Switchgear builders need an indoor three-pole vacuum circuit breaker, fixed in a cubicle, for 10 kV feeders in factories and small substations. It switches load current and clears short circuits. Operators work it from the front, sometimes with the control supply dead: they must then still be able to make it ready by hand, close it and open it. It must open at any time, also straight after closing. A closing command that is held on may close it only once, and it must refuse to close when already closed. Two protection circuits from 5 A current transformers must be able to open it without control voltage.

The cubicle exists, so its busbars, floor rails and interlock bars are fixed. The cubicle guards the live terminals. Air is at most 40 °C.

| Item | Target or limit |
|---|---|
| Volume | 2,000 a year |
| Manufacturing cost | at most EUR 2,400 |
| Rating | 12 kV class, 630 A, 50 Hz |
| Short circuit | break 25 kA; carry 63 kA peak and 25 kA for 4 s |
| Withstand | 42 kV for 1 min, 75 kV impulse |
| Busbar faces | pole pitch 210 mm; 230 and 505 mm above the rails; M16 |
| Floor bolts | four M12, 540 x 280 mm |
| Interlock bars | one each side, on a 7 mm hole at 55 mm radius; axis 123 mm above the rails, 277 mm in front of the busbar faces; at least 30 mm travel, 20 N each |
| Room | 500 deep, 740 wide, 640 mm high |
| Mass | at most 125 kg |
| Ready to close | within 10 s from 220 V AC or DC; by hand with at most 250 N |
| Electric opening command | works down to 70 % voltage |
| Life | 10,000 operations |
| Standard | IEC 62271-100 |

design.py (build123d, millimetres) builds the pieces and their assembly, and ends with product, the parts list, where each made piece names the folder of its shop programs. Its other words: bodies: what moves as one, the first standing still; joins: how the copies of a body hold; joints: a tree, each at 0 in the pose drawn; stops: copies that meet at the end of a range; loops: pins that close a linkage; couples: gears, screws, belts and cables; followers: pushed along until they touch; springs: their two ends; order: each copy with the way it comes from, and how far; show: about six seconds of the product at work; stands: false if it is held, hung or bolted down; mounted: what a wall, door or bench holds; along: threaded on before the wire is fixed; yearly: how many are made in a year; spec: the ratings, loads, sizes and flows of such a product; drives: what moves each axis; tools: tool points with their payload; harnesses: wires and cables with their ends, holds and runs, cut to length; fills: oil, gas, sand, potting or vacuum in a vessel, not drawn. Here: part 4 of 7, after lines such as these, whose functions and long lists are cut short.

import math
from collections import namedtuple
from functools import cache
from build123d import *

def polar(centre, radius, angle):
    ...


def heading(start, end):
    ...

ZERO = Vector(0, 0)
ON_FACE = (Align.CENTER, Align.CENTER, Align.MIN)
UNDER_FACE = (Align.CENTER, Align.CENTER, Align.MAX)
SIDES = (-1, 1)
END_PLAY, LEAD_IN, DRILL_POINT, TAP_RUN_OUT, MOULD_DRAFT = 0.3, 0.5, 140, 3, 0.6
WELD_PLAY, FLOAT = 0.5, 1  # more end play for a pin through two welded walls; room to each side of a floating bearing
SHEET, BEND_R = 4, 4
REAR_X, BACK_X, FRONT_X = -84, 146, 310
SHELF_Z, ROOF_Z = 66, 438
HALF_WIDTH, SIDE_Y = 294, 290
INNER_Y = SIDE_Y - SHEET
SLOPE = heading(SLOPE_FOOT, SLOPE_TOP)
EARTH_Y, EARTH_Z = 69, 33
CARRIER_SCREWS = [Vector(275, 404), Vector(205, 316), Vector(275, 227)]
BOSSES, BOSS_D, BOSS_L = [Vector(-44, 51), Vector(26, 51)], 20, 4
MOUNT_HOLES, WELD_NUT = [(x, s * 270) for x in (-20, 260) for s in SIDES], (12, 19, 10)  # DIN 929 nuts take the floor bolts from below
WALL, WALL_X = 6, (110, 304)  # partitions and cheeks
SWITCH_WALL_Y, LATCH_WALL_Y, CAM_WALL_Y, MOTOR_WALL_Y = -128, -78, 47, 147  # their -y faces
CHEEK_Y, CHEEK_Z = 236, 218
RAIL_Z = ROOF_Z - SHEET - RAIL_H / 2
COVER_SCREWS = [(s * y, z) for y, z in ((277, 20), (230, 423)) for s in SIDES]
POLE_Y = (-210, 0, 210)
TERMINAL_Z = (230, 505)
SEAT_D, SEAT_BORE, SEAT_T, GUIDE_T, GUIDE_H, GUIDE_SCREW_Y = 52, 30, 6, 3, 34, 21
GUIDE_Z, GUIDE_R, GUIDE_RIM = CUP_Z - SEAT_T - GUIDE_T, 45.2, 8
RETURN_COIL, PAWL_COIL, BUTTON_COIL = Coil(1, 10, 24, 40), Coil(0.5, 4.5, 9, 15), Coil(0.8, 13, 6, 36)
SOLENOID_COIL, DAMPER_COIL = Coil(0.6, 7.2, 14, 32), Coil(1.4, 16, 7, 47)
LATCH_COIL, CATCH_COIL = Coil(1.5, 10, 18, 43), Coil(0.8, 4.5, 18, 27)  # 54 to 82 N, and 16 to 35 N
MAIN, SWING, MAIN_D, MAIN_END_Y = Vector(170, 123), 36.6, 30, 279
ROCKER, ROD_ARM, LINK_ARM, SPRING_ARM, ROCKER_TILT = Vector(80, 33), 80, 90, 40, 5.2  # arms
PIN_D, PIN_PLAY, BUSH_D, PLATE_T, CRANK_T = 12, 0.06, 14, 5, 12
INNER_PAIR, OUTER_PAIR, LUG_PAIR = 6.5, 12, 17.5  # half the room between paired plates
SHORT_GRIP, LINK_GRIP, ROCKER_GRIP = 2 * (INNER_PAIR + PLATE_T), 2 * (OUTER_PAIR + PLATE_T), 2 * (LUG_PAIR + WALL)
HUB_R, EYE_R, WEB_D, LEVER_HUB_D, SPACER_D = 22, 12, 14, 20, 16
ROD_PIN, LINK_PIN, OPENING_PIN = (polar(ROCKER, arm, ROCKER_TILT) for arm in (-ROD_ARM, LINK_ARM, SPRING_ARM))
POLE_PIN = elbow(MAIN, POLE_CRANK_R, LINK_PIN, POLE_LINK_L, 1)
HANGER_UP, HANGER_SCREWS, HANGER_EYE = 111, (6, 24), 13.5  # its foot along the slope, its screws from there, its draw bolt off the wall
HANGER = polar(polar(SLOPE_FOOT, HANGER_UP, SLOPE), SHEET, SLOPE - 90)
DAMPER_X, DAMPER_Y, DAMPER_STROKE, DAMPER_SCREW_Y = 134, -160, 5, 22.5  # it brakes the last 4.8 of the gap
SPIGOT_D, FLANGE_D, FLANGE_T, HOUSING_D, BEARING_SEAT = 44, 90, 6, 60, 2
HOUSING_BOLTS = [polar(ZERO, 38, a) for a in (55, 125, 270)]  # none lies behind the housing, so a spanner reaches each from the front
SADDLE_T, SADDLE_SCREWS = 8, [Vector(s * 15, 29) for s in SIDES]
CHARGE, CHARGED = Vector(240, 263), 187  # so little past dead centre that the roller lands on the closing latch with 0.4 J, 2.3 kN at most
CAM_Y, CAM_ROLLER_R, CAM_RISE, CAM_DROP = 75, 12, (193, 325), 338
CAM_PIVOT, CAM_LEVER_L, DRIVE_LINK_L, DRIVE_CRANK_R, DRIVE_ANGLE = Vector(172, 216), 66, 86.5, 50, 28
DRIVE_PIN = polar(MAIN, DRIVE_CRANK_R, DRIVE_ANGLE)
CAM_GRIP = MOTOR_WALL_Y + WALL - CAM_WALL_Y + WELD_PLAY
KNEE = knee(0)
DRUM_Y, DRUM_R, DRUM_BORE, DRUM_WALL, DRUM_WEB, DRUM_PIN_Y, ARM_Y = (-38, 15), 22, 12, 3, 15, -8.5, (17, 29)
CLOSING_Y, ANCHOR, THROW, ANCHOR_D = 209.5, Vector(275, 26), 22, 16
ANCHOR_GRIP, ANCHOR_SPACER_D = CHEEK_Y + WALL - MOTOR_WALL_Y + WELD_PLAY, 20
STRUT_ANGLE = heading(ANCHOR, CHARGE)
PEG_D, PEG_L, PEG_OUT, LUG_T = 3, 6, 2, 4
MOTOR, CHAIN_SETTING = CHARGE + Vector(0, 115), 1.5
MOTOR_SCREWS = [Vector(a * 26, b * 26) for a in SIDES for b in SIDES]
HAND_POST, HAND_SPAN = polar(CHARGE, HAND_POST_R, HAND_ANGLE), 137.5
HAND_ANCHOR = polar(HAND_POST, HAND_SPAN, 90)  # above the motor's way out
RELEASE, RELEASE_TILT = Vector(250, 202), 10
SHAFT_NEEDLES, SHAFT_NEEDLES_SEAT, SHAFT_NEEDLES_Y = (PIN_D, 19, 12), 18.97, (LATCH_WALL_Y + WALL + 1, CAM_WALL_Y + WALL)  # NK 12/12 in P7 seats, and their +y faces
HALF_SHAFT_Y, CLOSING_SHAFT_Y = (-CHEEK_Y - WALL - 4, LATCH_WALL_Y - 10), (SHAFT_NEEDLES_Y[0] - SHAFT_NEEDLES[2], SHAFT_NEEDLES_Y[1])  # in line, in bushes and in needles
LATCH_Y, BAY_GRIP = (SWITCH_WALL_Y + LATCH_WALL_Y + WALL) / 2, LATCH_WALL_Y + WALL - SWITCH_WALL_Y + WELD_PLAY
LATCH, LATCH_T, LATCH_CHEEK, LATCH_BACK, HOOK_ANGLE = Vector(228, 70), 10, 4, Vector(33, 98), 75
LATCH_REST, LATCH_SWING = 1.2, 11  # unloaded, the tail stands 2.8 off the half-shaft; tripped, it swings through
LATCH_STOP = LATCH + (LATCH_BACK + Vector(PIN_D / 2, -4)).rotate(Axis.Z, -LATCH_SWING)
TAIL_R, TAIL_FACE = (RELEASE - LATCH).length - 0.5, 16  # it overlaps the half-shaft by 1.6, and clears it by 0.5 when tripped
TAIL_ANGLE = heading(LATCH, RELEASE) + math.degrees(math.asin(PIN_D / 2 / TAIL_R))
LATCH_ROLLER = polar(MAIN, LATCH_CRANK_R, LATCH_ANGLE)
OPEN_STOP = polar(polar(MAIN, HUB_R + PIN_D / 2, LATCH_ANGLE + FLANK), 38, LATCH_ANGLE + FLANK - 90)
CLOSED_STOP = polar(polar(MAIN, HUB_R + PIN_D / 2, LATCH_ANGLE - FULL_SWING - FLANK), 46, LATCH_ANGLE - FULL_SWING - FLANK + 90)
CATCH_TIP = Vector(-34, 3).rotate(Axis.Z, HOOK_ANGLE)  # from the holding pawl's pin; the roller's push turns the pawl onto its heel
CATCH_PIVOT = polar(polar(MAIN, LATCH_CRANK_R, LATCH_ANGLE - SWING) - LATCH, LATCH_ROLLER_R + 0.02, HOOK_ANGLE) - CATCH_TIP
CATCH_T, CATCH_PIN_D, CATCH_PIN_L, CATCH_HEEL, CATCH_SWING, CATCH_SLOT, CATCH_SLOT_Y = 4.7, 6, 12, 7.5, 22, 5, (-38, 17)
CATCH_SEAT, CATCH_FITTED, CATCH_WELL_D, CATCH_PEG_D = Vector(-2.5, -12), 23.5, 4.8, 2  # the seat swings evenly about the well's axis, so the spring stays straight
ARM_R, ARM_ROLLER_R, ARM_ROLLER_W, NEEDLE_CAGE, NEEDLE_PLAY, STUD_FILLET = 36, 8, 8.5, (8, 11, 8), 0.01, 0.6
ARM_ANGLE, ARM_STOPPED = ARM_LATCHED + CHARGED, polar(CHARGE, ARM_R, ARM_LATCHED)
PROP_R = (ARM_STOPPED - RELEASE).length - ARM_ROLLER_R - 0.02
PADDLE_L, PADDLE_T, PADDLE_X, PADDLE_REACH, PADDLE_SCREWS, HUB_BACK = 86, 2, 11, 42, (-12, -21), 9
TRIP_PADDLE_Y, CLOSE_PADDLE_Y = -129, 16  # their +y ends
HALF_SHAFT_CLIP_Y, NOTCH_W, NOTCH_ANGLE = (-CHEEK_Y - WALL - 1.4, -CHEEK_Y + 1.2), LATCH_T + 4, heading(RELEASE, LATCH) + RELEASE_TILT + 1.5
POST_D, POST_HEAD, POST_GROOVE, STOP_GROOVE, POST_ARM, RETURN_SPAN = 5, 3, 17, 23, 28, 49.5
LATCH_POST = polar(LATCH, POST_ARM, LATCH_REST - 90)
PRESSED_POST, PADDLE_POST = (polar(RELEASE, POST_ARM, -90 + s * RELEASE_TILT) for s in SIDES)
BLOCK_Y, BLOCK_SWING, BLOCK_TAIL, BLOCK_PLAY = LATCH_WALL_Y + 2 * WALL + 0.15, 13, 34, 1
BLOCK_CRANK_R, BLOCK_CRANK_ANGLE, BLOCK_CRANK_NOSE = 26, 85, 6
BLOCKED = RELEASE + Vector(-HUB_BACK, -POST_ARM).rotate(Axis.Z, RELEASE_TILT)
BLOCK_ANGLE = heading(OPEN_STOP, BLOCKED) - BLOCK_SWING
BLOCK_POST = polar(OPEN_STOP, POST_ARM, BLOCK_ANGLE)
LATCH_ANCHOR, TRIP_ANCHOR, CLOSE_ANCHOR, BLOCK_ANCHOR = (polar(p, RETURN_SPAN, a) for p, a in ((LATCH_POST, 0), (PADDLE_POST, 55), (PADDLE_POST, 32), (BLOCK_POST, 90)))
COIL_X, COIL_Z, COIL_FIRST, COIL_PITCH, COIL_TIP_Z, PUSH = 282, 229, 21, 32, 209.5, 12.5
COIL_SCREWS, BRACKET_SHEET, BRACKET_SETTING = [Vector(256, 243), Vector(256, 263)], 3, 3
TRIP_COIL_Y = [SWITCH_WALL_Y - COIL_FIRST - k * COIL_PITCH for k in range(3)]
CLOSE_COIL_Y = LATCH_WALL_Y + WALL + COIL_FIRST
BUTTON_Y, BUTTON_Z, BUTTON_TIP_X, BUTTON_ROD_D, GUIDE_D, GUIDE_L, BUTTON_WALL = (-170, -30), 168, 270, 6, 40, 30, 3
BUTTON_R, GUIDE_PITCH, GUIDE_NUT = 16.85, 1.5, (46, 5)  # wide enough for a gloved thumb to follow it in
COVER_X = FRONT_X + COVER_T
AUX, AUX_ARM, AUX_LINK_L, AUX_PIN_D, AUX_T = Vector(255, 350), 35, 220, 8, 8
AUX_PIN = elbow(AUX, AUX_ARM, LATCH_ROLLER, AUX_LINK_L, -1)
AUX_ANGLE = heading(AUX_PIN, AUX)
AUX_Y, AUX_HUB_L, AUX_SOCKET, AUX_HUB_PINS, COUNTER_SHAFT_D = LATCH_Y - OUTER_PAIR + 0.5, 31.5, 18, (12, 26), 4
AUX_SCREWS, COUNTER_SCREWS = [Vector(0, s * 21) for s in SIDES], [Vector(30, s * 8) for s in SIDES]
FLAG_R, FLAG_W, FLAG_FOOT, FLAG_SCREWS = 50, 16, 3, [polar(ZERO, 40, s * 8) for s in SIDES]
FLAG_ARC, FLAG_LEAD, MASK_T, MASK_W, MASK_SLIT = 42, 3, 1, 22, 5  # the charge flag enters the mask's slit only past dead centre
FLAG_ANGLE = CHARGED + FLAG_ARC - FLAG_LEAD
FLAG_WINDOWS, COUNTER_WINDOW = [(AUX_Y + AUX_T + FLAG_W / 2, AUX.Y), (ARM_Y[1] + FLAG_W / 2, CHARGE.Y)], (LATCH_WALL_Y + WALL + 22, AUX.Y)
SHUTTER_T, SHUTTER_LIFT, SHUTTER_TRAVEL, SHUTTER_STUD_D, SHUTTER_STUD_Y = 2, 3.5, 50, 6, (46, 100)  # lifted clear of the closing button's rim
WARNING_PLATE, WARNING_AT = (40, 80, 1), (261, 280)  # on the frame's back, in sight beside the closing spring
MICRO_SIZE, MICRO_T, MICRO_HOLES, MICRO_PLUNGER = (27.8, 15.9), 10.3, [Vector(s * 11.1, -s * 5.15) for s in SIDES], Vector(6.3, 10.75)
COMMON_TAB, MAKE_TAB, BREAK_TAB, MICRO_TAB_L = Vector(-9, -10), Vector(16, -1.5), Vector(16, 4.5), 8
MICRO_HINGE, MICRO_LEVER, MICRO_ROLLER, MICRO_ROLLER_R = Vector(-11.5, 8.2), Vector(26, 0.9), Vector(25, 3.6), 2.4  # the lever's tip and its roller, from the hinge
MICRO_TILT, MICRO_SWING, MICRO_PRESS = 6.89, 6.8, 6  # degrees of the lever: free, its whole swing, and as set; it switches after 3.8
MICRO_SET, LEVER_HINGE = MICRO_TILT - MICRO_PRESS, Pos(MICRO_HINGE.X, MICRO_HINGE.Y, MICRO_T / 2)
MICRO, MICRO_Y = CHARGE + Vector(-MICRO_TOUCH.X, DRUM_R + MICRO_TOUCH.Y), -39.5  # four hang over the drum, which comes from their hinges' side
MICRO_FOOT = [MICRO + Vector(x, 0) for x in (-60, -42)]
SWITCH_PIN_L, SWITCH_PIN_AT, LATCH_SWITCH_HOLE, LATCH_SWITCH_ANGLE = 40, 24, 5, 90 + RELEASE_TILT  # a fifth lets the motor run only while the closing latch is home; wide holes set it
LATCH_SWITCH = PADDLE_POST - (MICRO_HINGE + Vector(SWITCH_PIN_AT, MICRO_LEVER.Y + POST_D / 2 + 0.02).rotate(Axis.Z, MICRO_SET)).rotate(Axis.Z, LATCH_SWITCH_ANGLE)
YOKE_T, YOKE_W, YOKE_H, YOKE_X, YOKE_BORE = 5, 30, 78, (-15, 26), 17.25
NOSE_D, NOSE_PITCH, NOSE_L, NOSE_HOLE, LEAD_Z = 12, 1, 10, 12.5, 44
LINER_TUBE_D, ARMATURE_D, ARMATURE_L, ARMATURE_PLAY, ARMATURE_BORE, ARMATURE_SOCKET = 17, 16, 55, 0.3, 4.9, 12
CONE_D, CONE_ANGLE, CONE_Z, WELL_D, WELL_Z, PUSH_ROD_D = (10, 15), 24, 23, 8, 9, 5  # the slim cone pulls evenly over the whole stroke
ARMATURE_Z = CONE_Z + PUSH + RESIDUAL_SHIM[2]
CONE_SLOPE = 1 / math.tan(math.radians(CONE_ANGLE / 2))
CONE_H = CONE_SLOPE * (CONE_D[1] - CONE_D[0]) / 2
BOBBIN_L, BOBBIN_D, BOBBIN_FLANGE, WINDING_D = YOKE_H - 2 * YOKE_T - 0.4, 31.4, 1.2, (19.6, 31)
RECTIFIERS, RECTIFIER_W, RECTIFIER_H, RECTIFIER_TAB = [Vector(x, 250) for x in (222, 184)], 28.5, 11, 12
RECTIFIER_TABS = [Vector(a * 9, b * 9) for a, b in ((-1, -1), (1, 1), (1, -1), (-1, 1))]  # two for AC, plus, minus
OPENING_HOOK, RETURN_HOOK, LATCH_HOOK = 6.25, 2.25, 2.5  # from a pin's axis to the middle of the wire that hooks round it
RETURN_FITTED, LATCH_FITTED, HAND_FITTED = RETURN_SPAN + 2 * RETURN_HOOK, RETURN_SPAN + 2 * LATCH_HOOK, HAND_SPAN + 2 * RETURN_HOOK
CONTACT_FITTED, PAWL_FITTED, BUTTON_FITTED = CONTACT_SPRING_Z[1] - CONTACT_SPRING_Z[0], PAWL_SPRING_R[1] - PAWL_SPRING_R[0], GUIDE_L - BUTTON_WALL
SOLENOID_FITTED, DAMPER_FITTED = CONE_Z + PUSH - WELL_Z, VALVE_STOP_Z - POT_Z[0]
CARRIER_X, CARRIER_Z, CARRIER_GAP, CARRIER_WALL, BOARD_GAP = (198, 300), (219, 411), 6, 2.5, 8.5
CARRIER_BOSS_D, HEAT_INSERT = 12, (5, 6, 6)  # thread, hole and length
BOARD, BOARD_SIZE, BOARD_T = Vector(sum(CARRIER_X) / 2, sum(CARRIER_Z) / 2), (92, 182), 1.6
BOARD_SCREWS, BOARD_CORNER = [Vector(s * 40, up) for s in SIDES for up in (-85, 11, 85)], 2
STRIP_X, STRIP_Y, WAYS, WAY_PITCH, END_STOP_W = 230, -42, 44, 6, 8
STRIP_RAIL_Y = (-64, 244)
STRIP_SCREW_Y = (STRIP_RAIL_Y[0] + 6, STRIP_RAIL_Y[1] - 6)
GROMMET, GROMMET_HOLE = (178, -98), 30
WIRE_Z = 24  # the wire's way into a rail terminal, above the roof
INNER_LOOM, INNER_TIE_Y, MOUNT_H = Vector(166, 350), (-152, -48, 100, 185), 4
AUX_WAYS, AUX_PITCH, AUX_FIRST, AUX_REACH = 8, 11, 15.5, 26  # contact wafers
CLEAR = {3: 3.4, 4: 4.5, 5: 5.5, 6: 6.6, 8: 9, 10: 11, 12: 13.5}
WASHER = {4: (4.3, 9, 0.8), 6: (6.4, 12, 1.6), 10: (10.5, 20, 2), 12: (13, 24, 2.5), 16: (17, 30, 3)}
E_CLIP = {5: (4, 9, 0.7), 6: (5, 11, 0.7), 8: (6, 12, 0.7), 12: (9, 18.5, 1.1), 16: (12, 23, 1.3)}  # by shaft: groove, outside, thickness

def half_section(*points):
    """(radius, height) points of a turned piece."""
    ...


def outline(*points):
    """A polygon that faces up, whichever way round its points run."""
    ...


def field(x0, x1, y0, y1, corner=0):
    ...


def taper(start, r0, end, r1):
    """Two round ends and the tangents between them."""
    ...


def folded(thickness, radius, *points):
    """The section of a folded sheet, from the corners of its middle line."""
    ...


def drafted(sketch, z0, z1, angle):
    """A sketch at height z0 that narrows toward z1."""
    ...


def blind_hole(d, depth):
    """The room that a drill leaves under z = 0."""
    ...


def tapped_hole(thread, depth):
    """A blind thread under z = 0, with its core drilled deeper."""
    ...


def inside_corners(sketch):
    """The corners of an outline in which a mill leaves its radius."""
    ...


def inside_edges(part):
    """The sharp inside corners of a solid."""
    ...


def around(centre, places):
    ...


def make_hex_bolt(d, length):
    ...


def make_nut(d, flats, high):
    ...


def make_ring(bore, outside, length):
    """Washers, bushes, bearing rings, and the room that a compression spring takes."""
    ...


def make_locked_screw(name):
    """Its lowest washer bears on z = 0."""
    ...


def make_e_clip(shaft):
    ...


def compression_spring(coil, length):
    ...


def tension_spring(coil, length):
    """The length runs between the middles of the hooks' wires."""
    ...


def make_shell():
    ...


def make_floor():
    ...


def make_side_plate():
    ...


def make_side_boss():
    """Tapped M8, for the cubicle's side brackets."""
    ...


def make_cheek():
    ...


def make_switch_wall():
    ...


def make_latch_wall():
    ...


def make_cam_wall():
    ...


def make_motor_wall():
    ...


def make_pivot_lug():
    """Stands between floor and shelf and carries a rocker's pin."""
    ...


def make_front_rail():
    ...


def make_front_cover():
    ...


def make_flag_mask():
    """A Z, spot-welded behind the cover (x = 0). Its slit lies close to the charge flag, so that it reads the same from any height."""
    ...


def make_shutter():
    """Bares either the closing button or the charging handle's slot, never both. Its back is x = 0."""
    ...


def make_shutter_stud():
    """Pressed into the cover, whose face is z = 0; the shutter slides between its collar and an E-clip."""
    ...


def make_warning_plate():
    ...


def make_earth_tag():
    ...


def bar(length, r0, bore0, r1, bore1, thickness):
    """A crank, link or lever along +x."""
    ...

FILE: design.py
@cache
def make_holding_latch(stock=0):
    """Drawn latched: the roller pushes the pawl in its slot with 1.1 kN, which leans the tail on the half-shaft with 115 N."""
    rest, (low, high) = (CLOSED_STOP - LATCH).rotate(Axis.Z, -LATCH_REST).X + PIN_D / 2, CATCH_SLOT_Y
    tail = [polar((stock, 0), TAIL_R + out, TAIL_ANGLE + turn) for out, turn in ((-TAIL_FACE, 0), (3, 0), (3, LATCH_SWING + 1))]
    with BuildPart() as latch:
        with BuildSketch() as side:
            add(outline((10, -4), (LATCH_BACK.X, 42), LATCH_BACK, *tail, (LATCH_CHEEK, 106), (LATCH_CHEEK, 79), (10, 62), (10, 34), (rest, 27), (rest, 6)))
            Circle(TAIL_R, mode=Mode.INTERSECT)
            add(taper(ZERO, EYE_R, (0, -POST_ARM), 7))
            fillet(inside_corners(side), 5.5)
            Circle(PIN_D / 2, mode=Mode.SUBTRACT)
            with Locations((0, -POST_ARM)):
                Circle(POST_D / 2, mode=Mode.SUBTRACT)
            with Locations(CATCH_PIVOT):
                Circle(CATCH_PIN_D / 2, mode=Mode.SUBTRACT)
        extrude(amount=LATCH_T)
        floor = Plane((CATCH_PIVOT.X + CATCH_HEEL, CATCH_PIVOT.Y, LATCH_T / 2), (0, 1, 0), (1, 0, 0))
        with BuildSketch(floor):
            with Locations(((low + high) / 2, 0)):
                SlotOverall(high - low, CATCH_SLOT)
        extrude(amount=-LATCH_BACK.X, mode=Mode.SUBTRACT)
        with BuildSketch(floor):
            with Locations((CATCH_SEAT.Y, 0)):
                Circle(CATCH_WELL_D / 2)
        extrude(amount=CATCH_SEAT.X + CATCH_FITTED - CATCH_HEEL, mode=Mode.SUBTRACT)
    return latch.part


@cache
def make_holding_pawl():
    """The closing roller brushes it aside. It snaps back in 3 ms; the cam holds the roller past it for 4 ms, and the roller takes 2 more to come back."""
    back, seat = CATCH_SEAT.X, CATCH_SEAT.Y
    with BuildPart() as pawl:
        with BuildSketch() as side:
            add(outline(polar(CATCH_TIP, 2.5, HOOK_ANGLE + 90), polar(CATCH_TIP, 4.5, HOOK_ANGLE - 90), (back, seat - 3), (back, seat + 5), (5, -3),
                        (CATCH_HEEL, 8), (CATCH_HEEL, 12), (0, 12), (-5, 2.5)))
            fillet(inside_corners(side), 4.5)
            Circle(CATCH_PIN_D / 2 + 0.05, mode=Mode.SUBTRACT)
        extrude(amount=CATCH_T)
        with Locations(Location((back, seat, CATCH_T / 2), (0, 90, 0))):
            add(blind_hole(CATCH_PEG_D, PEG_L - PEG_OUT), mode=Mode.SUBTRACT)
    return pawl.part


@cache
def make_holding_pawl_spring():
    return compression_spring(CATCH_COIL, CATCH_FITTED)


@cache
def make_latch_spring():
    """Draws the tripped latch back from under the half-shaft."""
    return tension_spring(LATCH_COIL, LATCH_FITTED)


@cache
def make_release_spacer():
    """Between the closing latch and the outer ring of the needle bearing in the cam wall."""
    return make_ring(PIN_D + 0.2, SHAFT_NEEDLES[1] - 1, SHAFT_NEEDLES_Y[1] - SHAFT_NEEDLES[2] - CLOSE_PADDLE_Y - WELD_PLAY)


@cache
def closing_shaft_blank():
    with BuildPart() as blank:
        Cylinder((PIN_D - NEEDLE_PLAY) / 2, CLOSING_SHAFT_Y[1] - CLOSING_SHAFT_Y[0], align=ON_FACE)
        chamfer(blank.edges().filter_by(GeomType.CIRCLE), 0.8)
    return blank.part


@cache
def make_closing_shaft():
    """Carries the closing latch and its load, so that tripping can't turn it; z runs toward the near side."""
    with BuildPart() as shaft:
        add(closing_shaft_blank())
        with Locations((0, 0, CLOSING_SHAFT_Y[1] - hub_faces(CLOSE_PADDLE_Y)[1] + LATCH_T / 2)):
            Cylinder(1.5, 2 * PIN_D, rotation=(0, 90, 0), mode=Mode.SUBTRACT)
    return shaft.part


@cache
def half_shaft_blank():
    end, (groove, _, thick) = HALF_SHAFT_Y[1], E_CLIP[PIN_D]
    with BuildPart() as blank:
        Cylinder((PIN_D - PIN_PLAY) / 2, end - HALF_SHAFT_Y[0], align=ON_FACE)
        chamfer(blank.edges().filter_by(GeomType.CIRCLE), 0.8)
        with BuildSketch(*[Plane.XY.offset(end - y) for y in HALF_SHAFT_CLIP_Y]):
            Circle(PIN_D)
            Circle(groove / 2, mode=Mode.SUBTRACT)
        extrude(amount=-thick - 0.05, mode=Mode.SUBTRACT)
    return blank.part

@cache
def make_half_shaft():
    """Cut to its middle where the holding latch's tail passes; z runs toward the near side, +x toward the trip paddle."""
    end = HALF_SHAFT_Y[1]
    with BuildPart() as shaft:
        add(half_shaft_blank())
        with BuildSketch(Plane.XY.offset(end - LATCH_Y)):
            add(field(0, PIN_D, -PIN_D, PIN_D), rotation=NOTCH_ANGLE)
        extrude(amount=NOTCH_W / 2, both=True, mode=Mode.SUBTRACT)
        with Locations(*[(0, 0, end - y + LATCH_T / 2) for y in hub_faces(TRIP_PADDLE_Y)]):
            Cylinder(1.5, 2 * PIN_D, rotation=(0, 90, 0), mode=Mode.SUBTRACT)
    return shaft.part


def hub_faces(paddle_y):
    """The +y faces of the two hubs under a paddle."""
    return paddle_y, paddle_y - PADDLE_L + LATCH_T


def hub_blank(prop=None):
    """Sits on the half-shaft or the closing shaft, with a face for a paddle and a hole for a spring post."""
    with BuildPart() as hub:
        with BuildSketch() as side:
            add(field(-HUB_BACK, PADDLE_X, -POST_ARM - 6, HUB_BACK))
            corners = side.vertices()
            if prop:
                add(prop)
                fillet(inside_corners(side), 5.5)
            fillet([v for v in side.vertices() if any(v.distance_to(corner) < 0.01 for corner in corners)], 3)
            Circle(PIN_D / 2, mode=Mode.SUBTRACT)
            with Locations((0, -POST_ARM)):
                Circle(POST_D / 2, mode=Mode.SUBTRACT)
        extrude(amount=LATCH_T)
        with Locations(*[Location((PADDLE_X, y, LATCH_T / 2), (0, 90, 0)) for y in PADDLE_SCREWS]):
            add(tapped_hole(4, 8), mode=Mode.SUBTRACT)
    return hub.part


@cache
def make_paddle_hub():
    with BuildPart() as hub:
        add(hub_blank())
        with Locations((0, 0, LATCH_T / 2)):
            Cylinder(1.5, 2 * PADDLE_X, rotation=(0, 90, 0), mode=Mode.SUBTRACT)
    return hub.part


@cache
def make_closing_latch():
    """A prop whose end is an arc about its own pivot, so the roller's push doesn't turn it."""
    with BuildSketch() as prop:
        add(field(0, 2 * PROP_R, -5, 4), rotation=heading(RELEASE, ARM_STOPPED) - RELEASE_TILT)
        Circle(PROP_R, mode=Mode.INTERSECT)
    return hub_blank(prop.sketch)


@cache
def make_blocking_pawl():
    """While the breaker is closed its nose rises behind the closing release, so the spring can't be fired empty; on opening, a crank lifts its tail."""
    reach = (BLOCKED - OPEN_STOP).length - BLOCK_PLAY
    heel = polar(MAIN - OPEN_STOP, BLOCK_CRANK_R, BLOCK_CRANK_ANGLE).Y + BLOCK_CRANK_NOSE + 0.02
    with BuildPart() as pawl:
        with BuildSketch() as side:
            add(taper(ZERO, EYE_R, polar(ZERO, reach, BLOCK_ANGLE), 4))
            Circle(reach, mode=Mode.INTERSECT)
            add(field(-BLOCK_TAIL, 0, heel, -heel, 3))
            fillet(inside_corners(side), 3)
            Circle(PIN_D / 2, mode=Mode.SUBTRACT)
            with Locations(BLOCK_POST - OPEN_STOP):
                Circle(POST_D / 2, mode=Mode.SUBTRACT)
        extrude(amount=WALL)
    return pawl.part


@cache
def make_release_paddle():
    """The coils press its level leg down, the button presses its hanging leg back."""
    x, y = PADDLE_X + PADDLE_T / 2, -PADDLE_T / 2
    with BuildPart() as paddle:
        with BuildSketch():
            add(folded(PADDLE_T, PADDLE_T, (x, -PADDLE_REACH), (x, y), (PADDLE_REACH, y)))
        extrude(amount=PADDLE_L)
        with Locations(*[(x, down, z) for down in PADDLE_SCREWS for z in (LATCH_T / 2, PADDLE_L - LATCH_T / 2)]):
            Cylinder(CLEAR[4] / 2, 2 * PADDLE_T, rotation=(0, 90, 0), mode=Mode.SUBTRACT)
    return paddle.part


def grooved_post(groove):
    """Knurled where it is pressed in; a spring's loop lies in the groove."""
    r, neck, top = POST_D / 2 + 0.01, RETURN_HOOK - 0.5, groove + POST_HEAD
    with BuildPart() as post:
        revolve(half_section((0, 0), (r - 0.4, 0), (r, 1), (r, groove - 0.8), (neck, groove - 0.8), (neck, groove + 0.8), (r, groove + 0.8),
                             (r, top - 0.5), (r - 0.5, top), (0, top)), Axis.Z)
    return post.part


@cache
def make_spring_post():
    return grooved_post(POST_GROOVE)


@cache
def make_stop_post():
    """It also ends its lever's swing, so it is seated two diameters deep."""
    return grooved_post(STOP_GROOVE)


@cache
def make_flanged_bush():
    with BuildPart() as bush:
        revolve(half_section((PIN_D / 2, -WALL), (BUSH_D / 2 - 0.3, -WALL), (BUSH_D / 2 + 0.025, 0.6 - WALL), (BUSH_D / 2 + 0.025, 0), (10, 0), (10, 1), (PIN_D / 2, 1)), Axis.Z)
    return bush.part


def coil_bracket(coils, side):
    """An angle on a partition's face y = 0; the coils stand on z = 0, toward that side."""
    t = BRACKET_SHEET
    with BuildPart() as bracket:
        with BuildSketch(Plane.YZ.offset(-36)):
            add(folded(t, t, (side * t / 2, 44), (side * t / 2, -t / 2), (side * (COIL_FIRST + (coils - 1) * COIL_PITCH + YOKE_W / 2), -t / 2)))
        extrude(amount=52)
        with Locations(*[(0, side * (COIL_FIRST + k * COIL_PITCH)) for k in range(coils)]):
            Hole(NOSE_HOLE / 2)
        with BuildSketch(Plane.XZ):
            with Locations(*around(Vector(-COIL_X, -COIL_Z), COIL_SCREWS)):
                SlotCenterToCenter(BRACKET_SETTING, CLEAR[6], rotation=90)  # sets the plungers' free travel
        extrude(amount=t, both=True, mode=Mode.SUBTRACT)
    return bracket.part


@cache
def make_trip_coil_bracket():
    return coil_bracket(3, -1)


@cache
def make_close_coil_bracket():
    return coil_bracket(1, 1)


@cache
def make_solenoid_core():
    """The fixed pole: its nose clamps the yoke to the bracket, its hollow cone draws the armature and stops it."""
    nose, post, top = NOSE_D / 2, (ARMATURE_D - ARMATURE_PLAY) / 2, CONE_Z + CONE_H
    with BuildPart() as core:
        revolve(half_section((0, -NOSE_L), (nose - 0.8, -NOSE_L), (nose, 0.8 - NOSE_L), (nose, YOKE_T), (post, YOKE_T), (post, top),
                             (CONE_D[1] / 2, top), (CONE_D[0] / 2, CONE_Z), (0, CONE_Z)), Axis.Z)
        with Locations((0, 0, CONE_Z)):
            Hole(WELL_D / 2, CONE_Z - WELL_Z)
        Hole(PUSH_ROD_D / 2 + 0.1)
    return core.part


@cache
def make_solenoid_yoke():
    """A C-frame that leads the flux back round the winding; the leads leave by its open side."""
    tip, web, low, high = YOKE_X[0], YOKE_X[1] - YOKE_T / 2, YOKE_T / 2, YOKE_H - YOKE_T / 2
    with BuildPart() as yoke:
        with BuildSketch(Plane.XZ):
            add(folded(YOKE_T, YOKE_T, (tip, low), (web, low), (web, high), (tip, high)))
        extrude(amount=YOKE_W / 2, both=True)
        Hole(NOSE_HOLE / 2)
        with Locations((0, 0, YOKE_H)):
            Hole(YOKE_BORE / 2, YOKE_T)
    return yoke.part


@cache
def make_solenoid_liner():
    """Brass, so that the armature slides without clinging to the yoke."""
    return make_ring(ARMATURE_D, LINER_TUBE_D, YOKE_H - YOKE_T)


@cache
def make_bobbin():
    """z = 0 is its middle, where the mould's two cores meet."""
    bore, tube, rim, end = LINER_TUBE_D / 2 + 0.1, WINDING_D[0] / 2, BOBBIN_D / 2, BOBBIN_L / 2
    with BuildPart() as bobbin:
        revolve(half_section((bore, 0), (tube, 0), (tube, end - BOBBIN_FLANGE), (rim, end - BOBBIN_FLANGE + 0.2), (rim, end), (bore + 0.3, end)), Axis.Z)
        fillet(bobbin.edges().filter_by_position(Axis.Z, 1, end - BOBBIN_FLANGE + 0.01).filter_by(GeomType.CIRCLE), 0.4)
        mirror(about=Plane.XY)
    return bobbin.part


@cache
def make_winding():
    """The room that the turns and their wrapping fill."""
    with BuildPart() as winding:
        Cylinder(WINDING_D[1] / 2, BOBBIN_L - 2 * BOBBIN_FLANGE)
        Hole(WINDING_D[0] / 2)
        fillet(winding.edges().filter_by(GeomType.CIRCLE), 0.5)
    return winding.part


@cache
def make_armature():
    r = (ARMATURE_D - ARMATURE_PLAY) / 2
    with BuildPart() as armature:
        revolve(half_section((0, 0), (CONE_D[0] / 2, 0), (r, CONE_SLOPE * (r - CONE_D[0] / 2)), (r, ARMATURE_L - 0.5), (r - 0.5, ARMATURE_L), (0, ARMATURE_L)), Axis.Z)
        add(blind_hole(ARMATURE_BORE, ARMATURE_SOCKET), rotation=(180, 0, 0), mode=Mode.SUBTRACT)
    return armature.part


@cache
def make_push_rod():
    """Its knurled end is pressed into the armature; a clip under the core's nose ends the way back."""
    (groove, _, thick), r, tip, top = E_CLIP[PUSH_ROD_D], PUSH_ROD_D / 2, COIL_TIP_Z - COIL_Z, ARMATURE_Z + ARMATURE_SOCKET
    with BuildPart() as rod:
        revolve(half_section((0, tip), (r - 1, tip), (r, tip + 1), (r, top - 0.5), (r - 0.5, top), (0, top)), Axis.Z)
        with Locations((0, 0, -NOSE_L - thick - 0.05)):
            add(make_ring(groove, PUSH_ROD_D + 1, thick + 0.05), mode=Mode.SUBTRACT)
    return rod.part


@cache
def make_solenoid_spring():
    return compression_spring(SOLENOID_COIL, SOLENOID_FITTED)


@cache
def make_button_guide():
    """For a 40 mm panel hole; the flange bears on z = 0. A spigot on its floor centres the spring and stops the button."""
    r, floor = GUIDE_D / 2, BUTTON_WALL - GUIDE_L
    with BuildPart() as guide:
        revolve(half_section((3.1, -GUIDE_L), (r, -GUIDE_L), (r, 0), (r + 4, 0), (r + 4, 1), (r + 3, BUTTON_WALL), (BUTTON_R + 0.35, BUTTON_WALL), (BUTTON_R + 0.05, floor),
                             (5.5, floor), (5.2, floor + 1.5), (3.1, floor + 1.5)), Axis.Z)
        fillet(guide.edges().filter_by_position(Axis.Z, floor - 0.01, floor + 0.01).sort_by(SortBy.RADIUS)[-1], 1)
    return guide.part


@cache
def make_button_rod():
    """Its knurled end is moulded into the button."""
    (groove, _, thick), tip, r = E_CLIP[BUTTON_ROD_D], BUTTON_TIP_X - COVER_X, BUTTON_ROD_D / 2
    with BuildPart() as rod:
        revolve(half_section((0, tip), (1, tip), (r, tip + 2), (r, -GUIDE_L - thick - 0.05), (groove / 2, -GUIDE_L - thick - 0.05), (groove / 2, -GUIDE_L), (r, -GUIDE_L), (r, 0), (0, 0)),
                Axis.Z)
    return rod.part


@cache
def make_button():
    """Its stem centres the spring and ends the stroke."""
    r, stop = BUTTON_ROD_D / 2, BUTTON_WALL - GUIDE_L + 1.5 + PUSH
    with BuildPart() as button:
        revolve(half_section((0, 0), (r, 0), (r, stop), (5.2, stop), (5.5, 0), (BUTTON_R, 0), (BUTTON_R, BUTTON_WALL - 0.5), (BUTTON_R - 0.85, BUTTON_WALL), (0, BUTTON_WALL)), Axis.Z)
        split(bisect_by=Plane.YZ.offset(BUTTON_R - 0.45), keep=Keep.BOTTOM)  # keeps the gate's scar off the guide
    return button.part


@cache
def make_button_spring():
    return compression_spring(BUTTON_COIL, BUTTON_FITTED)


@cache
def make_aux_link():
    return bar(AUX_LINK_L, 10, PIN_D, 8, AUX_PIN_D, PLATE_T)


@cache
def make_aux_lever():
    """Turns the auxiliary switch, the position flag and the counter; it lies under z = 0."""
    with BuildPart() as lever:
        with BuildSketch() as side:
            add(taper((-AUX_ARM, 0), 8, (33, 0), 13))
            Circle(14.5)
            fillet(inside_corners(side), 4)
            Circle(SPACER_D / 2 + 0.05, mode=Mode.SUBTRACT)
            with Locations((-AUX_ARM, 0)):
                Circle(AUX_PIN_D / 2, mode=Mode.SUBTRACT)
            with Locations(*FLAG_SCREWS):
                Circle(1.5, mode=Mode.SUBTRACT)
        extrude(amount=-AUX_T)
    return lever.part


@cache
def make_aux_hub():
    """Welded into the lever, and pinned to the shafts of the switch and the counter."""
    with BuildPart() as hub:
        Cylinder(SPACER_D / 2, AUX_HUB_L, align=UNDER_FACE)
        add(blind_hole(AUX_PIN_D, AUX_SOCKET), mode=Mode.SUBTRACT)
        Hole(COUNTER_SHAFT_D / 2)
        with Locations(*[(0, 0, -deep) for deep in AUX_HUB_PINS]):
            Cylinder(1, 2 * SPACER_D, rotation=(90, 0, 0), mode=Mode.SUBTRACT)
    return hub.part


@cache
def make_flag():
    with BuildPart() as flag:
        with BuildSketch(mode=Mode.PRIVATE) as blade:
            Circle(FLAG_R)
            Circle(FLAG_R - 2, mode=Mode.SUBTRACT)
            add(outline(ZERO, polar(ZERO, 2 * FLAG_R, -FLAG_ARC), polar(ZERO, 2 * FLAG_R, FLAG_ARC)), mode=Mode.INTERSECT)
        add(drafted(blade.sketch, 0, FLAG_W, MOULD_DRAFT))
        with BuildSketch():
            add(field(34, FLAG_R, -10, 10, 2))
            Circle(FLAG_R - 1, mode=Mode.INTERSECT)
            with Locations(*FLAG_SCREWS):
                Circle(CLEAR[3] / 2, mode=Mode.SUBTRACT)
        extrude(amount=FLAG_FOOT)
    return flag.part


@cache
def make_aux_switch():
    with BuildPart() as switch:
        with BuildSketch():
            RectangleRounded(44, 54, 5)
        extrude(amount=10)
        extrude(field(-20, 20, -20, 20, 4), amount=12 + AUX_WAYS * AUX_PITCH)
        with BuildSketch(*[Plane.XY.offset(AUX_FIRST + k * AUX_PITCH) for k in range(AUX_WAYS)]):
            Rectangle(2 * AUX_REACH, 30)
        extrude(amount=AUX_PITCH / 2 - 1, both=True)
        Cylinder(4.03, 30, align=ON_FACE, mode=Mode.SUBTRACT)
        with Locations(*AUX_SCREWS):
            Cylinder(2.5, 9, align=ON_FACE, mode=Mode.SUBTRACT)
    return switch.part


@cache
def make_unit_shaft(d, inside, outside, pin=None):
    """The shaft of a bought unit whose face is z = 0; it comes out toward -z."""
    with BuildPart() as shaft:
        with Locations((0, 0, inside)):
            Cylinder(d / 2, inside + outside, align=UNDER_FACE)
        if pin:
            with Locations((0, 0, -pin)):
                Cylinder(1, 2 * d, rotation=(90, 0, 0), mode=Mode.SUBTRACT)
    return shaft.part


@cache
def make_counter():
    with BuildPart() as counter:
        extrude(field(-14, 50, -15, 15, 3), amount=44)
        Cylinder(2.03, 15, align=ON_FACE, mode=Mode.SUBTRACT)
        with Locations(*COUNTER_SCREWS):
            Cylinder(2, 9, align=ON_FACE, mode=Mode.SUBTRACT)
        with Locations((50, 0, 22)):
            Box(2, 9, 30, mode=Mode.SUBTRACT)
    return counter.part


@cache
def make_microswitch():  # size V3
    mid = MICRO_T / 2
    with BuildPart() as body:
        with BuildSketch():
            RectangleRounded(*MICRO_SIZE, 1)
            with Locations(*MICRO_HOLES):
                Circle(1.55, mode=Mode.SUBTRACT)
        extrude(amount=MICRO_T)
        with Locations((0, 0, MICRO_T)):
            Box(14, 8, 0.5, mode=Mode.SUBTRACT)
        with Locations(MICRO_HINGE + Vector(0, 0, mid)):
            with Locations(*[(0, -0.05, s * (mid - 1.2)) for s in SIDES]):
                Box(3, 2, 2.4)
            Cylinder(0.8, MICRO_T - 2, mode=Mode.SUBTRACT)
        with Locations(Location((MICRO_PLUNGER.X, MICRO_SIZE[1] / 2, mid), (90, 0, 0))):
            Cylinder(2, 12, mode=Mode.SUBTRACT)
        with Locations(Location((COMMON_TAB.X, -MICRO_SIZE[1] / 2, mid), (0, 0, -90)), *[(MICRO_SIZE[0] / 2, tab.Y, mid) for tab in (MAKE_TAB, BREAK_TAB)]):
            Box(MICRO_TAB_L, 0.5, 4.8, align=(Align.MIN, Align.CENTER, Align.CENTER))
            with Locations((MICRO_TAB_L - 3, 0)):
                Cylinder(0.8, 1, rotation=(90, 0, 0), mode=Mode.SUBTRACT)
    return body.part


@cache
def make_switch_lever(with_roller):
    """Drawn free, in the switch's frame, with the plunger that goes down with it."""
    with BuildPart() as lever:
        with Locations(LEVER_HINGE * Rot(0, 0, MICRO_TILT)):
            Cylinder(0.7, MICRO_T - 2.2)
            with Locations((0, MICRO_LEVER.Y)):
                Box(MICRO_ROLLER.X if with_roller else MICRO_LEVER.X, 0.5, 4.4, align=(Align.MIN, Align.MAX, Align.CENTER))
            if with_roller:
                with Locations(MICRO_ROLLER):
                    with Locations(*[(0, -1.5, s * 1.95) for s in SIDES]):
                        Box(3, 3.4, 0.5)
                    Cylinder(MICRO_ROLLER_R, 3.2)
                    Cylinder(0.8, 5)
        with Locations(Location(MICRO_PLUNGER + Vector(0, 0.1, MICRO_T / 2), (90, 0, 0))):
            Cylinder(1.5, 4, align=ON_FACE)
    return lever.part


@cache
def make_microswitch_bracket():
    """A Z from the latch wall, under z = 0, to the face that carries the switches."""
    t, reach = BRACKET_SHEET, MICRO_Y - LATCH_WALL_Y - WALL
    with BuildPart() as bracket:
        with BuildSketch(Plane.XZ):
            add(folded(t, t, (-70, -t / 2), (-26, -t / 2), (-26, t / 2 - reach), (17, t / 2 - reach)))
        extrude(amount=12, both=True)
        with Locations(*[(p.X, -p.Y) for p in MICRO_HOLES]):
            Hole(1.5)
        with BuildSketch():
            with Locations(*around(-MICRO, MICRO_FOOT)):
                SlotCenterToCenter(BRACKET_SETTING, CLEAR[6], rotation=90)  # sets how far the drum presses the rollers
        extrude(amount=-t, mode=Mode.SUBTRACT)
    return bracket.part


# ======== Control wiring
def insert_bore():
    with BuildPart() as bore:
        Cone(HEAT_INSERT[1] / 2 - 0.08, HEAT_INSERT[1] / 2 + 0.02, CARRIER_GAP + CARRIER_WALL, align=UNDER_FACE)
    return bore.part


@cache
def make_board_carrier():
    """A white tray inside the near side plate (z = 0), open toward -z; its ribs show through the large side hole."""
    wide, high, floor = CARRIER_X[1] - CARRIER_X[0], CARRIER_Z[1] - CARRIER_Z[0], -CARRIER_GAP - CARRIER_WALL
    with BuildPart() as carrier:
        with BuildSketch(Plane.XY.offset(-CARRIER_GAP)):
            RectangleRounded(wide, high, 5)
        extrude(amount=-12, taper=-1)
        with BuildSketch(Plane.XY.offset(floor)):
            RectangleRounded(wide - 2 * CARRIER_WALL, high - 2 * CARRIER_WALL, 2.5)
        extrude(amount=-12, taper=-1, mode=Mode.SUBTRACT)
        fillet(carrier.edges().filter_by_position(Axis.Z, floor - 0.01, floor + 0.01), 1)
        with BuildSketch(Plane.XY.offset(-CARRIER_GAP)) as ribs:
            with Locations(CHARGE - BOARD):
                with Locations((0, 2)):
                    SlotOverall(70, 1.5)
                with Locations((-10, -10), (9, -10)):
                    SlotOverall(56, 1.5, rotation=90)
            fillet(inside_corners(ribs), 1)
        extrude(amount=2)
        with Locations(*around(Vector(0, 0, floor), BOARD_SCREWS)):
            Cone(2.9, 3.05, BOARD_GAP, align=UNDER_FACE)
            Cone(1.2, 1.1, BOARD_GAP, align=UNDER_FACE, mode=Mode.SUBTRACT)
        with Locations(*around(-BOARD, CARRIER_SCREWS)):
            Cone(CARRIER_BOSS_D / 2 + 0.1, CARRIER_BOSS_D / 2, CARRIER_GAP, align=UNDER_FACE)
            add(insert_bore(), mode=Mode.SUBTRACT)
        fillet(inside_edges(carrier), 0.7)
    return carrier.part


@cache
def make_control_board():
    """Its parts face the far side, so its y points down."""
    with BuildPart() as board:
        with BuildSketch():
            RectangleRounded(*BOARD_SIZE, BOARD_CORNER)
            with Locations(*[(p.X, -p.Y) for p in BOARD_SCREWS]):
                Circle(1.6, mode=Mode.SUBTRACT)
        extrude(amount=BOARD_T)
    return board.part


@cache
def make_rectifier():  # case KBPC
    with BuildPart() as rectifier:
        with BuildSketch():
            RectangleRounded(RECTIFIER_W, RECTIFIER_W, 2)
            Circle(2.6, mode=Mode.SUBTRACT)
        extrude(amount=RECTIFIER_H)
        with Locations(*around(Vector(0, 0, RECTIFIER_H), RECTIFIER_TABS)):
            Box(6.3, 0.8, RECTIFIER_TAB, align=ON_FACE)
    return rectifier.part


@cache
def make_strip_rail():
    """Hat rail 15 x 5.5, IEC 60715."""
    length = STRIP_RAIL_Y[1] - STRIP_RAIL_Y[0]
    with BuildPart() as rail:
        with BuildSketch(Plane.XZ):
            add(folded(1, 0.2, (-7.5, 5), (-4.75, 5), (-4.75, 0.5), (4.75, 0.5), (4.75, 5), (7.5, 5)))
        extrude(amount=-length)
        with Locations(*[(0, y - STRIP_RAIL_Y[0]) for y in STRIP_SCREW_Y]):
            Hole(2.1)
    return rail.part


def rail_foot(high):
    """The side of a block that grips the 15 mm hat rail."""
    with BuildSketch() as sketch:
        add(outline((-14.5, 2), (14.5, 2), (14.5, 13), (13.5, 14), (13.5, high - 2), (11.5, high), (-11.5, high), (-13.5, high - 2), (-13.5, 14), (-14.5, 13)))
        add(field(-7.55, 7.55, 4.45, 5.5), mode=Mode.SUBTRACT)
        add(field(-6, 6, 0, 5), mode=Mode.SUBTRACT)
        for s in SIDES:
            add(field(s * 9.5, s * 12.5, 4, 9, 1), mode=Mode.SUBTRACT)
    return sketch.sketch


@cache
def make_rail_terminal():
    with BuildPart() as terminal:
        with BuildSketch(Plane.XZ):
            add(rail_foot(37))
        extrude(amount=WAY_PITCH / 2, both=True)
        with Locations((-13.5, 0, WIRE_Z), (13.5, 0, WIRE_Z)):
            Box(12, 4, 6, mode=Mode.SUBTRACT)
        with Locations((-6, 0, 37), (6, 0, 37)):
            Hole(2.1, 6)
    return terminal.part


@cache
def make_end_stop():
    with BuildPart() as stop:
        with BuildSketch(Plane.XZ):
            add(rail_foot(37))
            add([field(-2, 2, 34, 37), field(-16, -5.5, 12, 13.5)], mode=Mode.SUBTRACT)
        extrude(amount=END_STOP_W / 2, both=True)
        with BuildSketch(*[Plane.XZ.offset(s * END_STOP_W / 2) for s in SIDES]):
            add([field(-10, -3, 15, 22, 1), field(5, 11, 10.5, 24, 1)])
        extrude(amount=1, both=True, mode=Mode.SUBTRACT)
    return stop.part


@cache
def make_grommet():
    r = GROMMET_HOLE / 2
    with BuildPart() as grommet:
        revolve(half_section((r - 2, -SHEET - 2), (r + 2, -SHEET - 2), (r + 2, -SHEET), (r, -SHEET), (r, 0), (r + 2, 0), (r + 1, 2), (r - 2, 2)), Axis.Z)
    return grommet.part


@cache
def make_tie_mount():
    with BuildPart() as mount:
        extrude(field(-10, 10, -10, 10, 2), amount=1.5)
        Box(8, 9, MOUNT_H, align=ON_FACE)
        with Locations((0, 0, 1.5)):
            Box(8, 5, 1.3, align=ON_FACE, mode=Mode.SUBTRACT)
    return mount.part


# ======== Places
UP, DOWN, FORWARD, REARWARD, FAR, NEAR = (0, 0, 1), (0, 0, -1), (1, 0, 0), (-1, 0, 0), (0, 1, 0), (0, -1, 0)


def spot(point, y):
    return [point.X, y, point.Y]


def way(angle):
    """A direction of the side view."""
    return spot(polar(ZERO, 1, angle), 0)


def aim(origin, z_dir):
    """The piece's z along z_dir."""
    return Location(Plane(tuple(origin), FAR if z_dir[0] else FORWARD, z_dir))


def near(point, y, angle=0):
    """A piece drawn in the side view, turned by angle, with its z toward the near side."""
    return Location(Plane(tuple(spot(point, y)), tuple(way(angle)), NEAR))


def far(point, y, angle=0):
    return Location(Plane(tuple(spot(point, y)), tuple(way(angle)), FAR))


def outward(point, y, side, angle=0):
    return (far if side > 0 else near)(point, y, angle)


def across(point, y, angle, back=0):
    """The piece's z along a direction of the side view, starting so far short of the point."""
    return Location(Plane(tuple(spot(polar(point, -back, angle), y)), tuple(way(angle - 90)), tuple(way(angle))))


def pair(start, end, y, half_gap, thickness=PLATE_T):
    """Two plates, one to each side of y, that point from start to end."""
    return [near(start, face, heading(start, end)) for face in (y - half_gap, y + half_gap + thickness)]


def hooked(start, end, y, hook):
    return across(start, y, heading(start, end), hook)


def pin_head(point, y, grip, side):
    return outward(point, y + side * grip / 2, side)


def pin_clip(point, y, grip, side):
    """The clip is open toward the rear."""
    return outward(point, y - side * (grip / 2 + END_PLAY), -side, 180)


PIN_SIDE, ROCKER_SIDE = (1, -1, -1), (-1, -1, 1)  # the side from which each pole's pins go in, at the crank and at the rocker
SHORT_PINS = [*[(POLE_PIN, y, SHORT_GRIP, s) for y, s in zip(POLE_Y, PIN_SIDE)], (DRIVE_PIN, CAM_Y, SHORT_GRIP, 1)]
LINK_PINS = [*[(p, y, LINK_GRIP, s) for p in (LINK_PIN, ROD_PIN) for y, s in zip(POLE_Y, ROCKER_SIDE)], (KNEE, CAM_Y, LINK_GRIP, 1), (LATCH_ROLLER, LATCH_Y, LINK_GRIP, -1)]
ROCKER_PINS = [(ROCKER, y, ROCKER_GRIP, s) for y, s in zip(POLE_Y, ROCKER_SIDE)]
BAY_PINS = [(p, SWITCH_WALL_Y + BAY_GRIP / 2, BAY_GRIP, -1) for p in (LATCH, CLOSED_STOP, LATCH_STOP)]
STOP_PIN = (OPEN_STOP, SWITCH_WALL_Y + (BAY_GRIP + WALL) / 2, BAY_GRIP + WALL, -1)
CAM_LEVER_PIN = (CAM_PIVOT, CAM_WALL_Y + CAM_GRIP / 2, CAM_GRIP, -1)
ANCHOR_PIN = (ANCHOR, MOTOR_WALL_Y + ANCHOR_GRIP / 2, ANCHOR_GRIP, -1)
AUX_LINK_PIN = (AUX_PIN, AUX_Y + (AUX_T - PLATE_T - 0.5) / 2, AUX_T + PLATE_T + 0.5, 1)
HOUSINGS = [(MAIN, -CHEEK_Y - WALL, -1), (MAIN, CHEEK_Y + WALL, 1), (CHARGE, CAM_WALL_Y, -1), (CHARGE, MOTOR_WALL_Y + WALL, 1)]
BEARINGS = [outward(p, y + s * BEARING_SEAT, s) for p, y, s in HOUSINGS]
LATCH_SPRING_Y, HAND_SPRING_Y = LATCH_WALL_Y + WALL - POST_GROOVE, MOTOR_WALL_Y + WALL + 5.5
RETURNS = [  # body, its post and the way that points, the frame's post and its way, the spring's plane
    ("half-shaft", PADDLE_POST, 1, TRIP_ANCHOR, 1, SWITCH_WALL_Y + WALL + 6),
    ("closing latch", PADDLE_POST, -1, CLOSE_ANCHOR, -1, LATCH_WALL_Y - 5.5),
    ("hand lever", HAND_POST, 1, HAND_ANCHOR, 1, HAND_SPRING_Y),
    ("blocking pawl", BLOCK_POST, -1, BLOCK_ANCHOR, -1, LATCH_WALL_Y - 5.5),
    ("holding latch", LATCH_POST, 1, LATCH_ANCHOR, -1, LATCH_SPRING_Y)]
LIGHT_RETURNS = [row for row in RETURNS if row[0] in ("half-shaft", "closing latch", "blocking pawl")]  # these share one kind of spring
MICRO_PLACES, LATCH_SWITCH_PLACE = [far(MICRO, MICRO_Y + k * MICRO_T) for k in range(4)], near(LATCH_SWITCH, CAM_WALL_Y, LATCH_SWITCH_ANGLE)
PRESSED_LEVER = LEVER_HINGE * Rot(0, 0, -MICRO_PRESS) * LEVER_HINGE.inverse()
FLAG_PLACES = [far(AUX, AUX_Y + AUX_T, AUX_ANGLE), far(CHARGE, ARM_Y[1], FLAG_ANGLE)]
PADDLE_Y = (TRIP_PADDLE_Y, CLOSE_PADDLE_Y)
PADDLE_SEATS = [near(RELEASE, face, RELEASE_TILT) * Location((PADDLE_X + PADDLE_T, down, LATCH_T / 2), (0, 90, 0))
                for y in PADDLE_Y for face in hub_faces(y) for down in PADDLE_SCREWS]
COVER_SEATS = [aim((COVER_X, y, z), FORWARD) for y, z in COVER_SCREWS]
GUIDE_SEATS = [aim((0, y + s * GUIDE_SCREW_Y, GUIDE_Z), DOWN) for y in POLE_Y for s in SIDES]
HOUSING_SEATS = [outward(p + b, y + s * FLANGE_T, s) for p, y, s in HOUSINGS for b in HOUSING_BOLTS]
SADDLE_SEATS = [near(MAIN + p, CAM_WALL_Y - SADDLE_T) for p in SADDLE_SCREWS]
HANGER_SEATS = [across(polar(HANGER, up, SLOPE), y, SLOPE + 90, -SHEET) for y in POLE_Y for up in HANGER_SCREWS]
DAMPER_SEATS = [Pos(DAMPER_X, DAMPER_Y + s * DAMPER_SCREW_Y, SHEET + WALL) for s in SIDES]
MOTOR_SEATS = [near(MOTOR + p, MOTOR_WALL_Y) for p in MOTOR_SCREWS]
WALL_SEATS = [*[near(p, SWITCH_WALL_Y - BRACKET_SHEET) for p in COIL_SCREWS], *[far(p, LATCH_WALL_Y + WALL + BRACKET_SHEET) for p in COIL_SCREWS + MICRO_FOOT]]
NUT_SEATS = [aim((COIL_X, y, COIL_Z - BRACKET_SHEET), DOWN) for y in (CLOSE_COIL_Y, *TRIP_COIL_Y)]
AUX_SEATS, COUNTER_SEATS = [far(AUX + p, SWITCH_WALL_Y + WALL) for p in AUX_SCREWS], [near(AUX + p, LATCH_WALL_Y) for p in COUNTER_SCREWS]
FLAG_SEATS = [place * Pos(p.X, p.Y, FLAG_FOOT) for place in FLAG_PLACES for p in FLAG_SCREWS]
MICRO_SEATS = [MICRO_PLACES[-1] * Pos(p.X, p.Y, MICRO_T) for p in MICRO_HOLES]
RAIL_SEATS = [Pos(STRIP_X, y, ROOF_Z + 1) for y in STRIP_SCREW_Y]
SOLENOIDS = [Pos(COIL_X, y, COIL_Z) for y in (CLOSE_COIL_Y, *TRIP_COIL_Y)]
BOBBINS = [place * Pos(0, 0, YOKE_T + BOBBIN_L / 2) for place in SOLENOIDS]
LINK_ANGLE = heading(DRIVE_PIN, KNEE)

FORKS = [across(DRIVE_PIN, CAM_Y, LINK_ANGLE), across(KNEE, CAM_Y, LINK_ANGLE + 180)]
DAMPER = Pos(DAMPER_X, DAMPER_Y, SHEET)
STRUT = across(ANCHOR, CLOSING_Y, STRUT_ANGLE)
PINNED_HUB_Y = (*hub_faces(TRIP_PADDLE_Y), hub_faces(CLOSE_PADDLE_Y)[1])
TERMINALS = [(y, z) for y in POLE_Y for z in TERMINAL_Z]
WAY_Y = [STRIP_Y + (k + 0.5) * WAY_PITCH for k in range(WAYS)]

if __name__ == "__main__":
    assembly = Compound(children=[
        Location() * make_shell(),  # Shell-1
        Location() * make_floor(),  # Floor-1
        *[near(ZERO, y) * make_side_plate() for y in (-INNER_Y, SIDE_Y)],  # Side plate
        *[outward(p, s * SIDE_Y, s) * make_side_boss() for s in SIDES for p in BOSSES],  # Side boss
        *[near(ZERO, y) * make_cheek() for y in (-CHEEK_Y, CHEEK_Y + WALL)],  # Cheek
        near(ZERO, SWITCH_WALL_Y + WALL) * make_switch_wall(),  # Switch wall-1
        near(ZERO, LATCH_WALL_Y + WALL) * make_latch_wall(),  # Latch wall-1
        near(ZERO, CAM_WALL_Y + WALL) * make_cam_wall(),  # Cam wall-1
        near(ZERO, MOTOR_WALL_Y + WALL) * make_motor_wall(),  # Motor wall-1
        *[place * make_pivot_lug() for y in POLE_Y for place in pair(ROCKER, polar(ROCKER, 1, 0), y, LUG_PAIR, WALL)],  # Pivot lug
        aim((FRONT_X - SHEET, 0, RAIL_Z), FORWARD) * make_front_rail(),  # Front rail-1
        aim((REAR_X + SHEET, EARTH_Y, EARTH_Z), FORWARD) * make_nut(*WELD_NUT),  # Earth nut-1
        *[Pos(x, y, SHEET) * make_nut(*WELD_NUT) for x, y in MOUNT_HOLES],  # Floor nut
        aim((REAR_X - 0.5, EARTH_Y, EARTH_Z), FORWARD) * Rot(0, 0, 38) * make_earth_tag(),  # Earth tag-1
        aim((REAR_X - 0.5, EARTH_Y, EARTH_Z), REARWARD) * make_ring(*WASHER[12]),  # Earth washer-1
        aim((REAR_X - 3, EARTH_Y, EARTH_Z), REARWARD) * make_hex_bolt(12, 25),  # Earth bolt-1
        Pos(FRONT_X, 0, 0) * make_front_cover(),  # Front cover-1
        Pos(FRONT_X, *FLAG_WINDOWS[1]) * make_flag_mask(),  # Flag mask-1
        *[aim((COVER_X, y, BUTTON_Z), FORWARD) * make_shutter_stud() for y in SHUTTER_STUD_Y],  # Shutter stud
        Pos(COVER_X + SHUTTER_LIFT, 0, 0) * make_shutter(),  # Shutter-1
        *[aim((COVER_X + SHUTTER_LIFT + SHUTTER_T + END_PLAY, y, BUTTON_Z), FORWARD) * make_e_clip(SHUTTER_STUD_D) for y in SHUTTER_STUD_Y],  # Shutter clip
        aim((BACK_X + SHEET, *WARNING_AT), FORWARD) * make_warning_plate(),  # Warning plate-1
        *[seat * make_locked_screw("Cover screw") for seat in COVER_SEATS],  # Cover screw
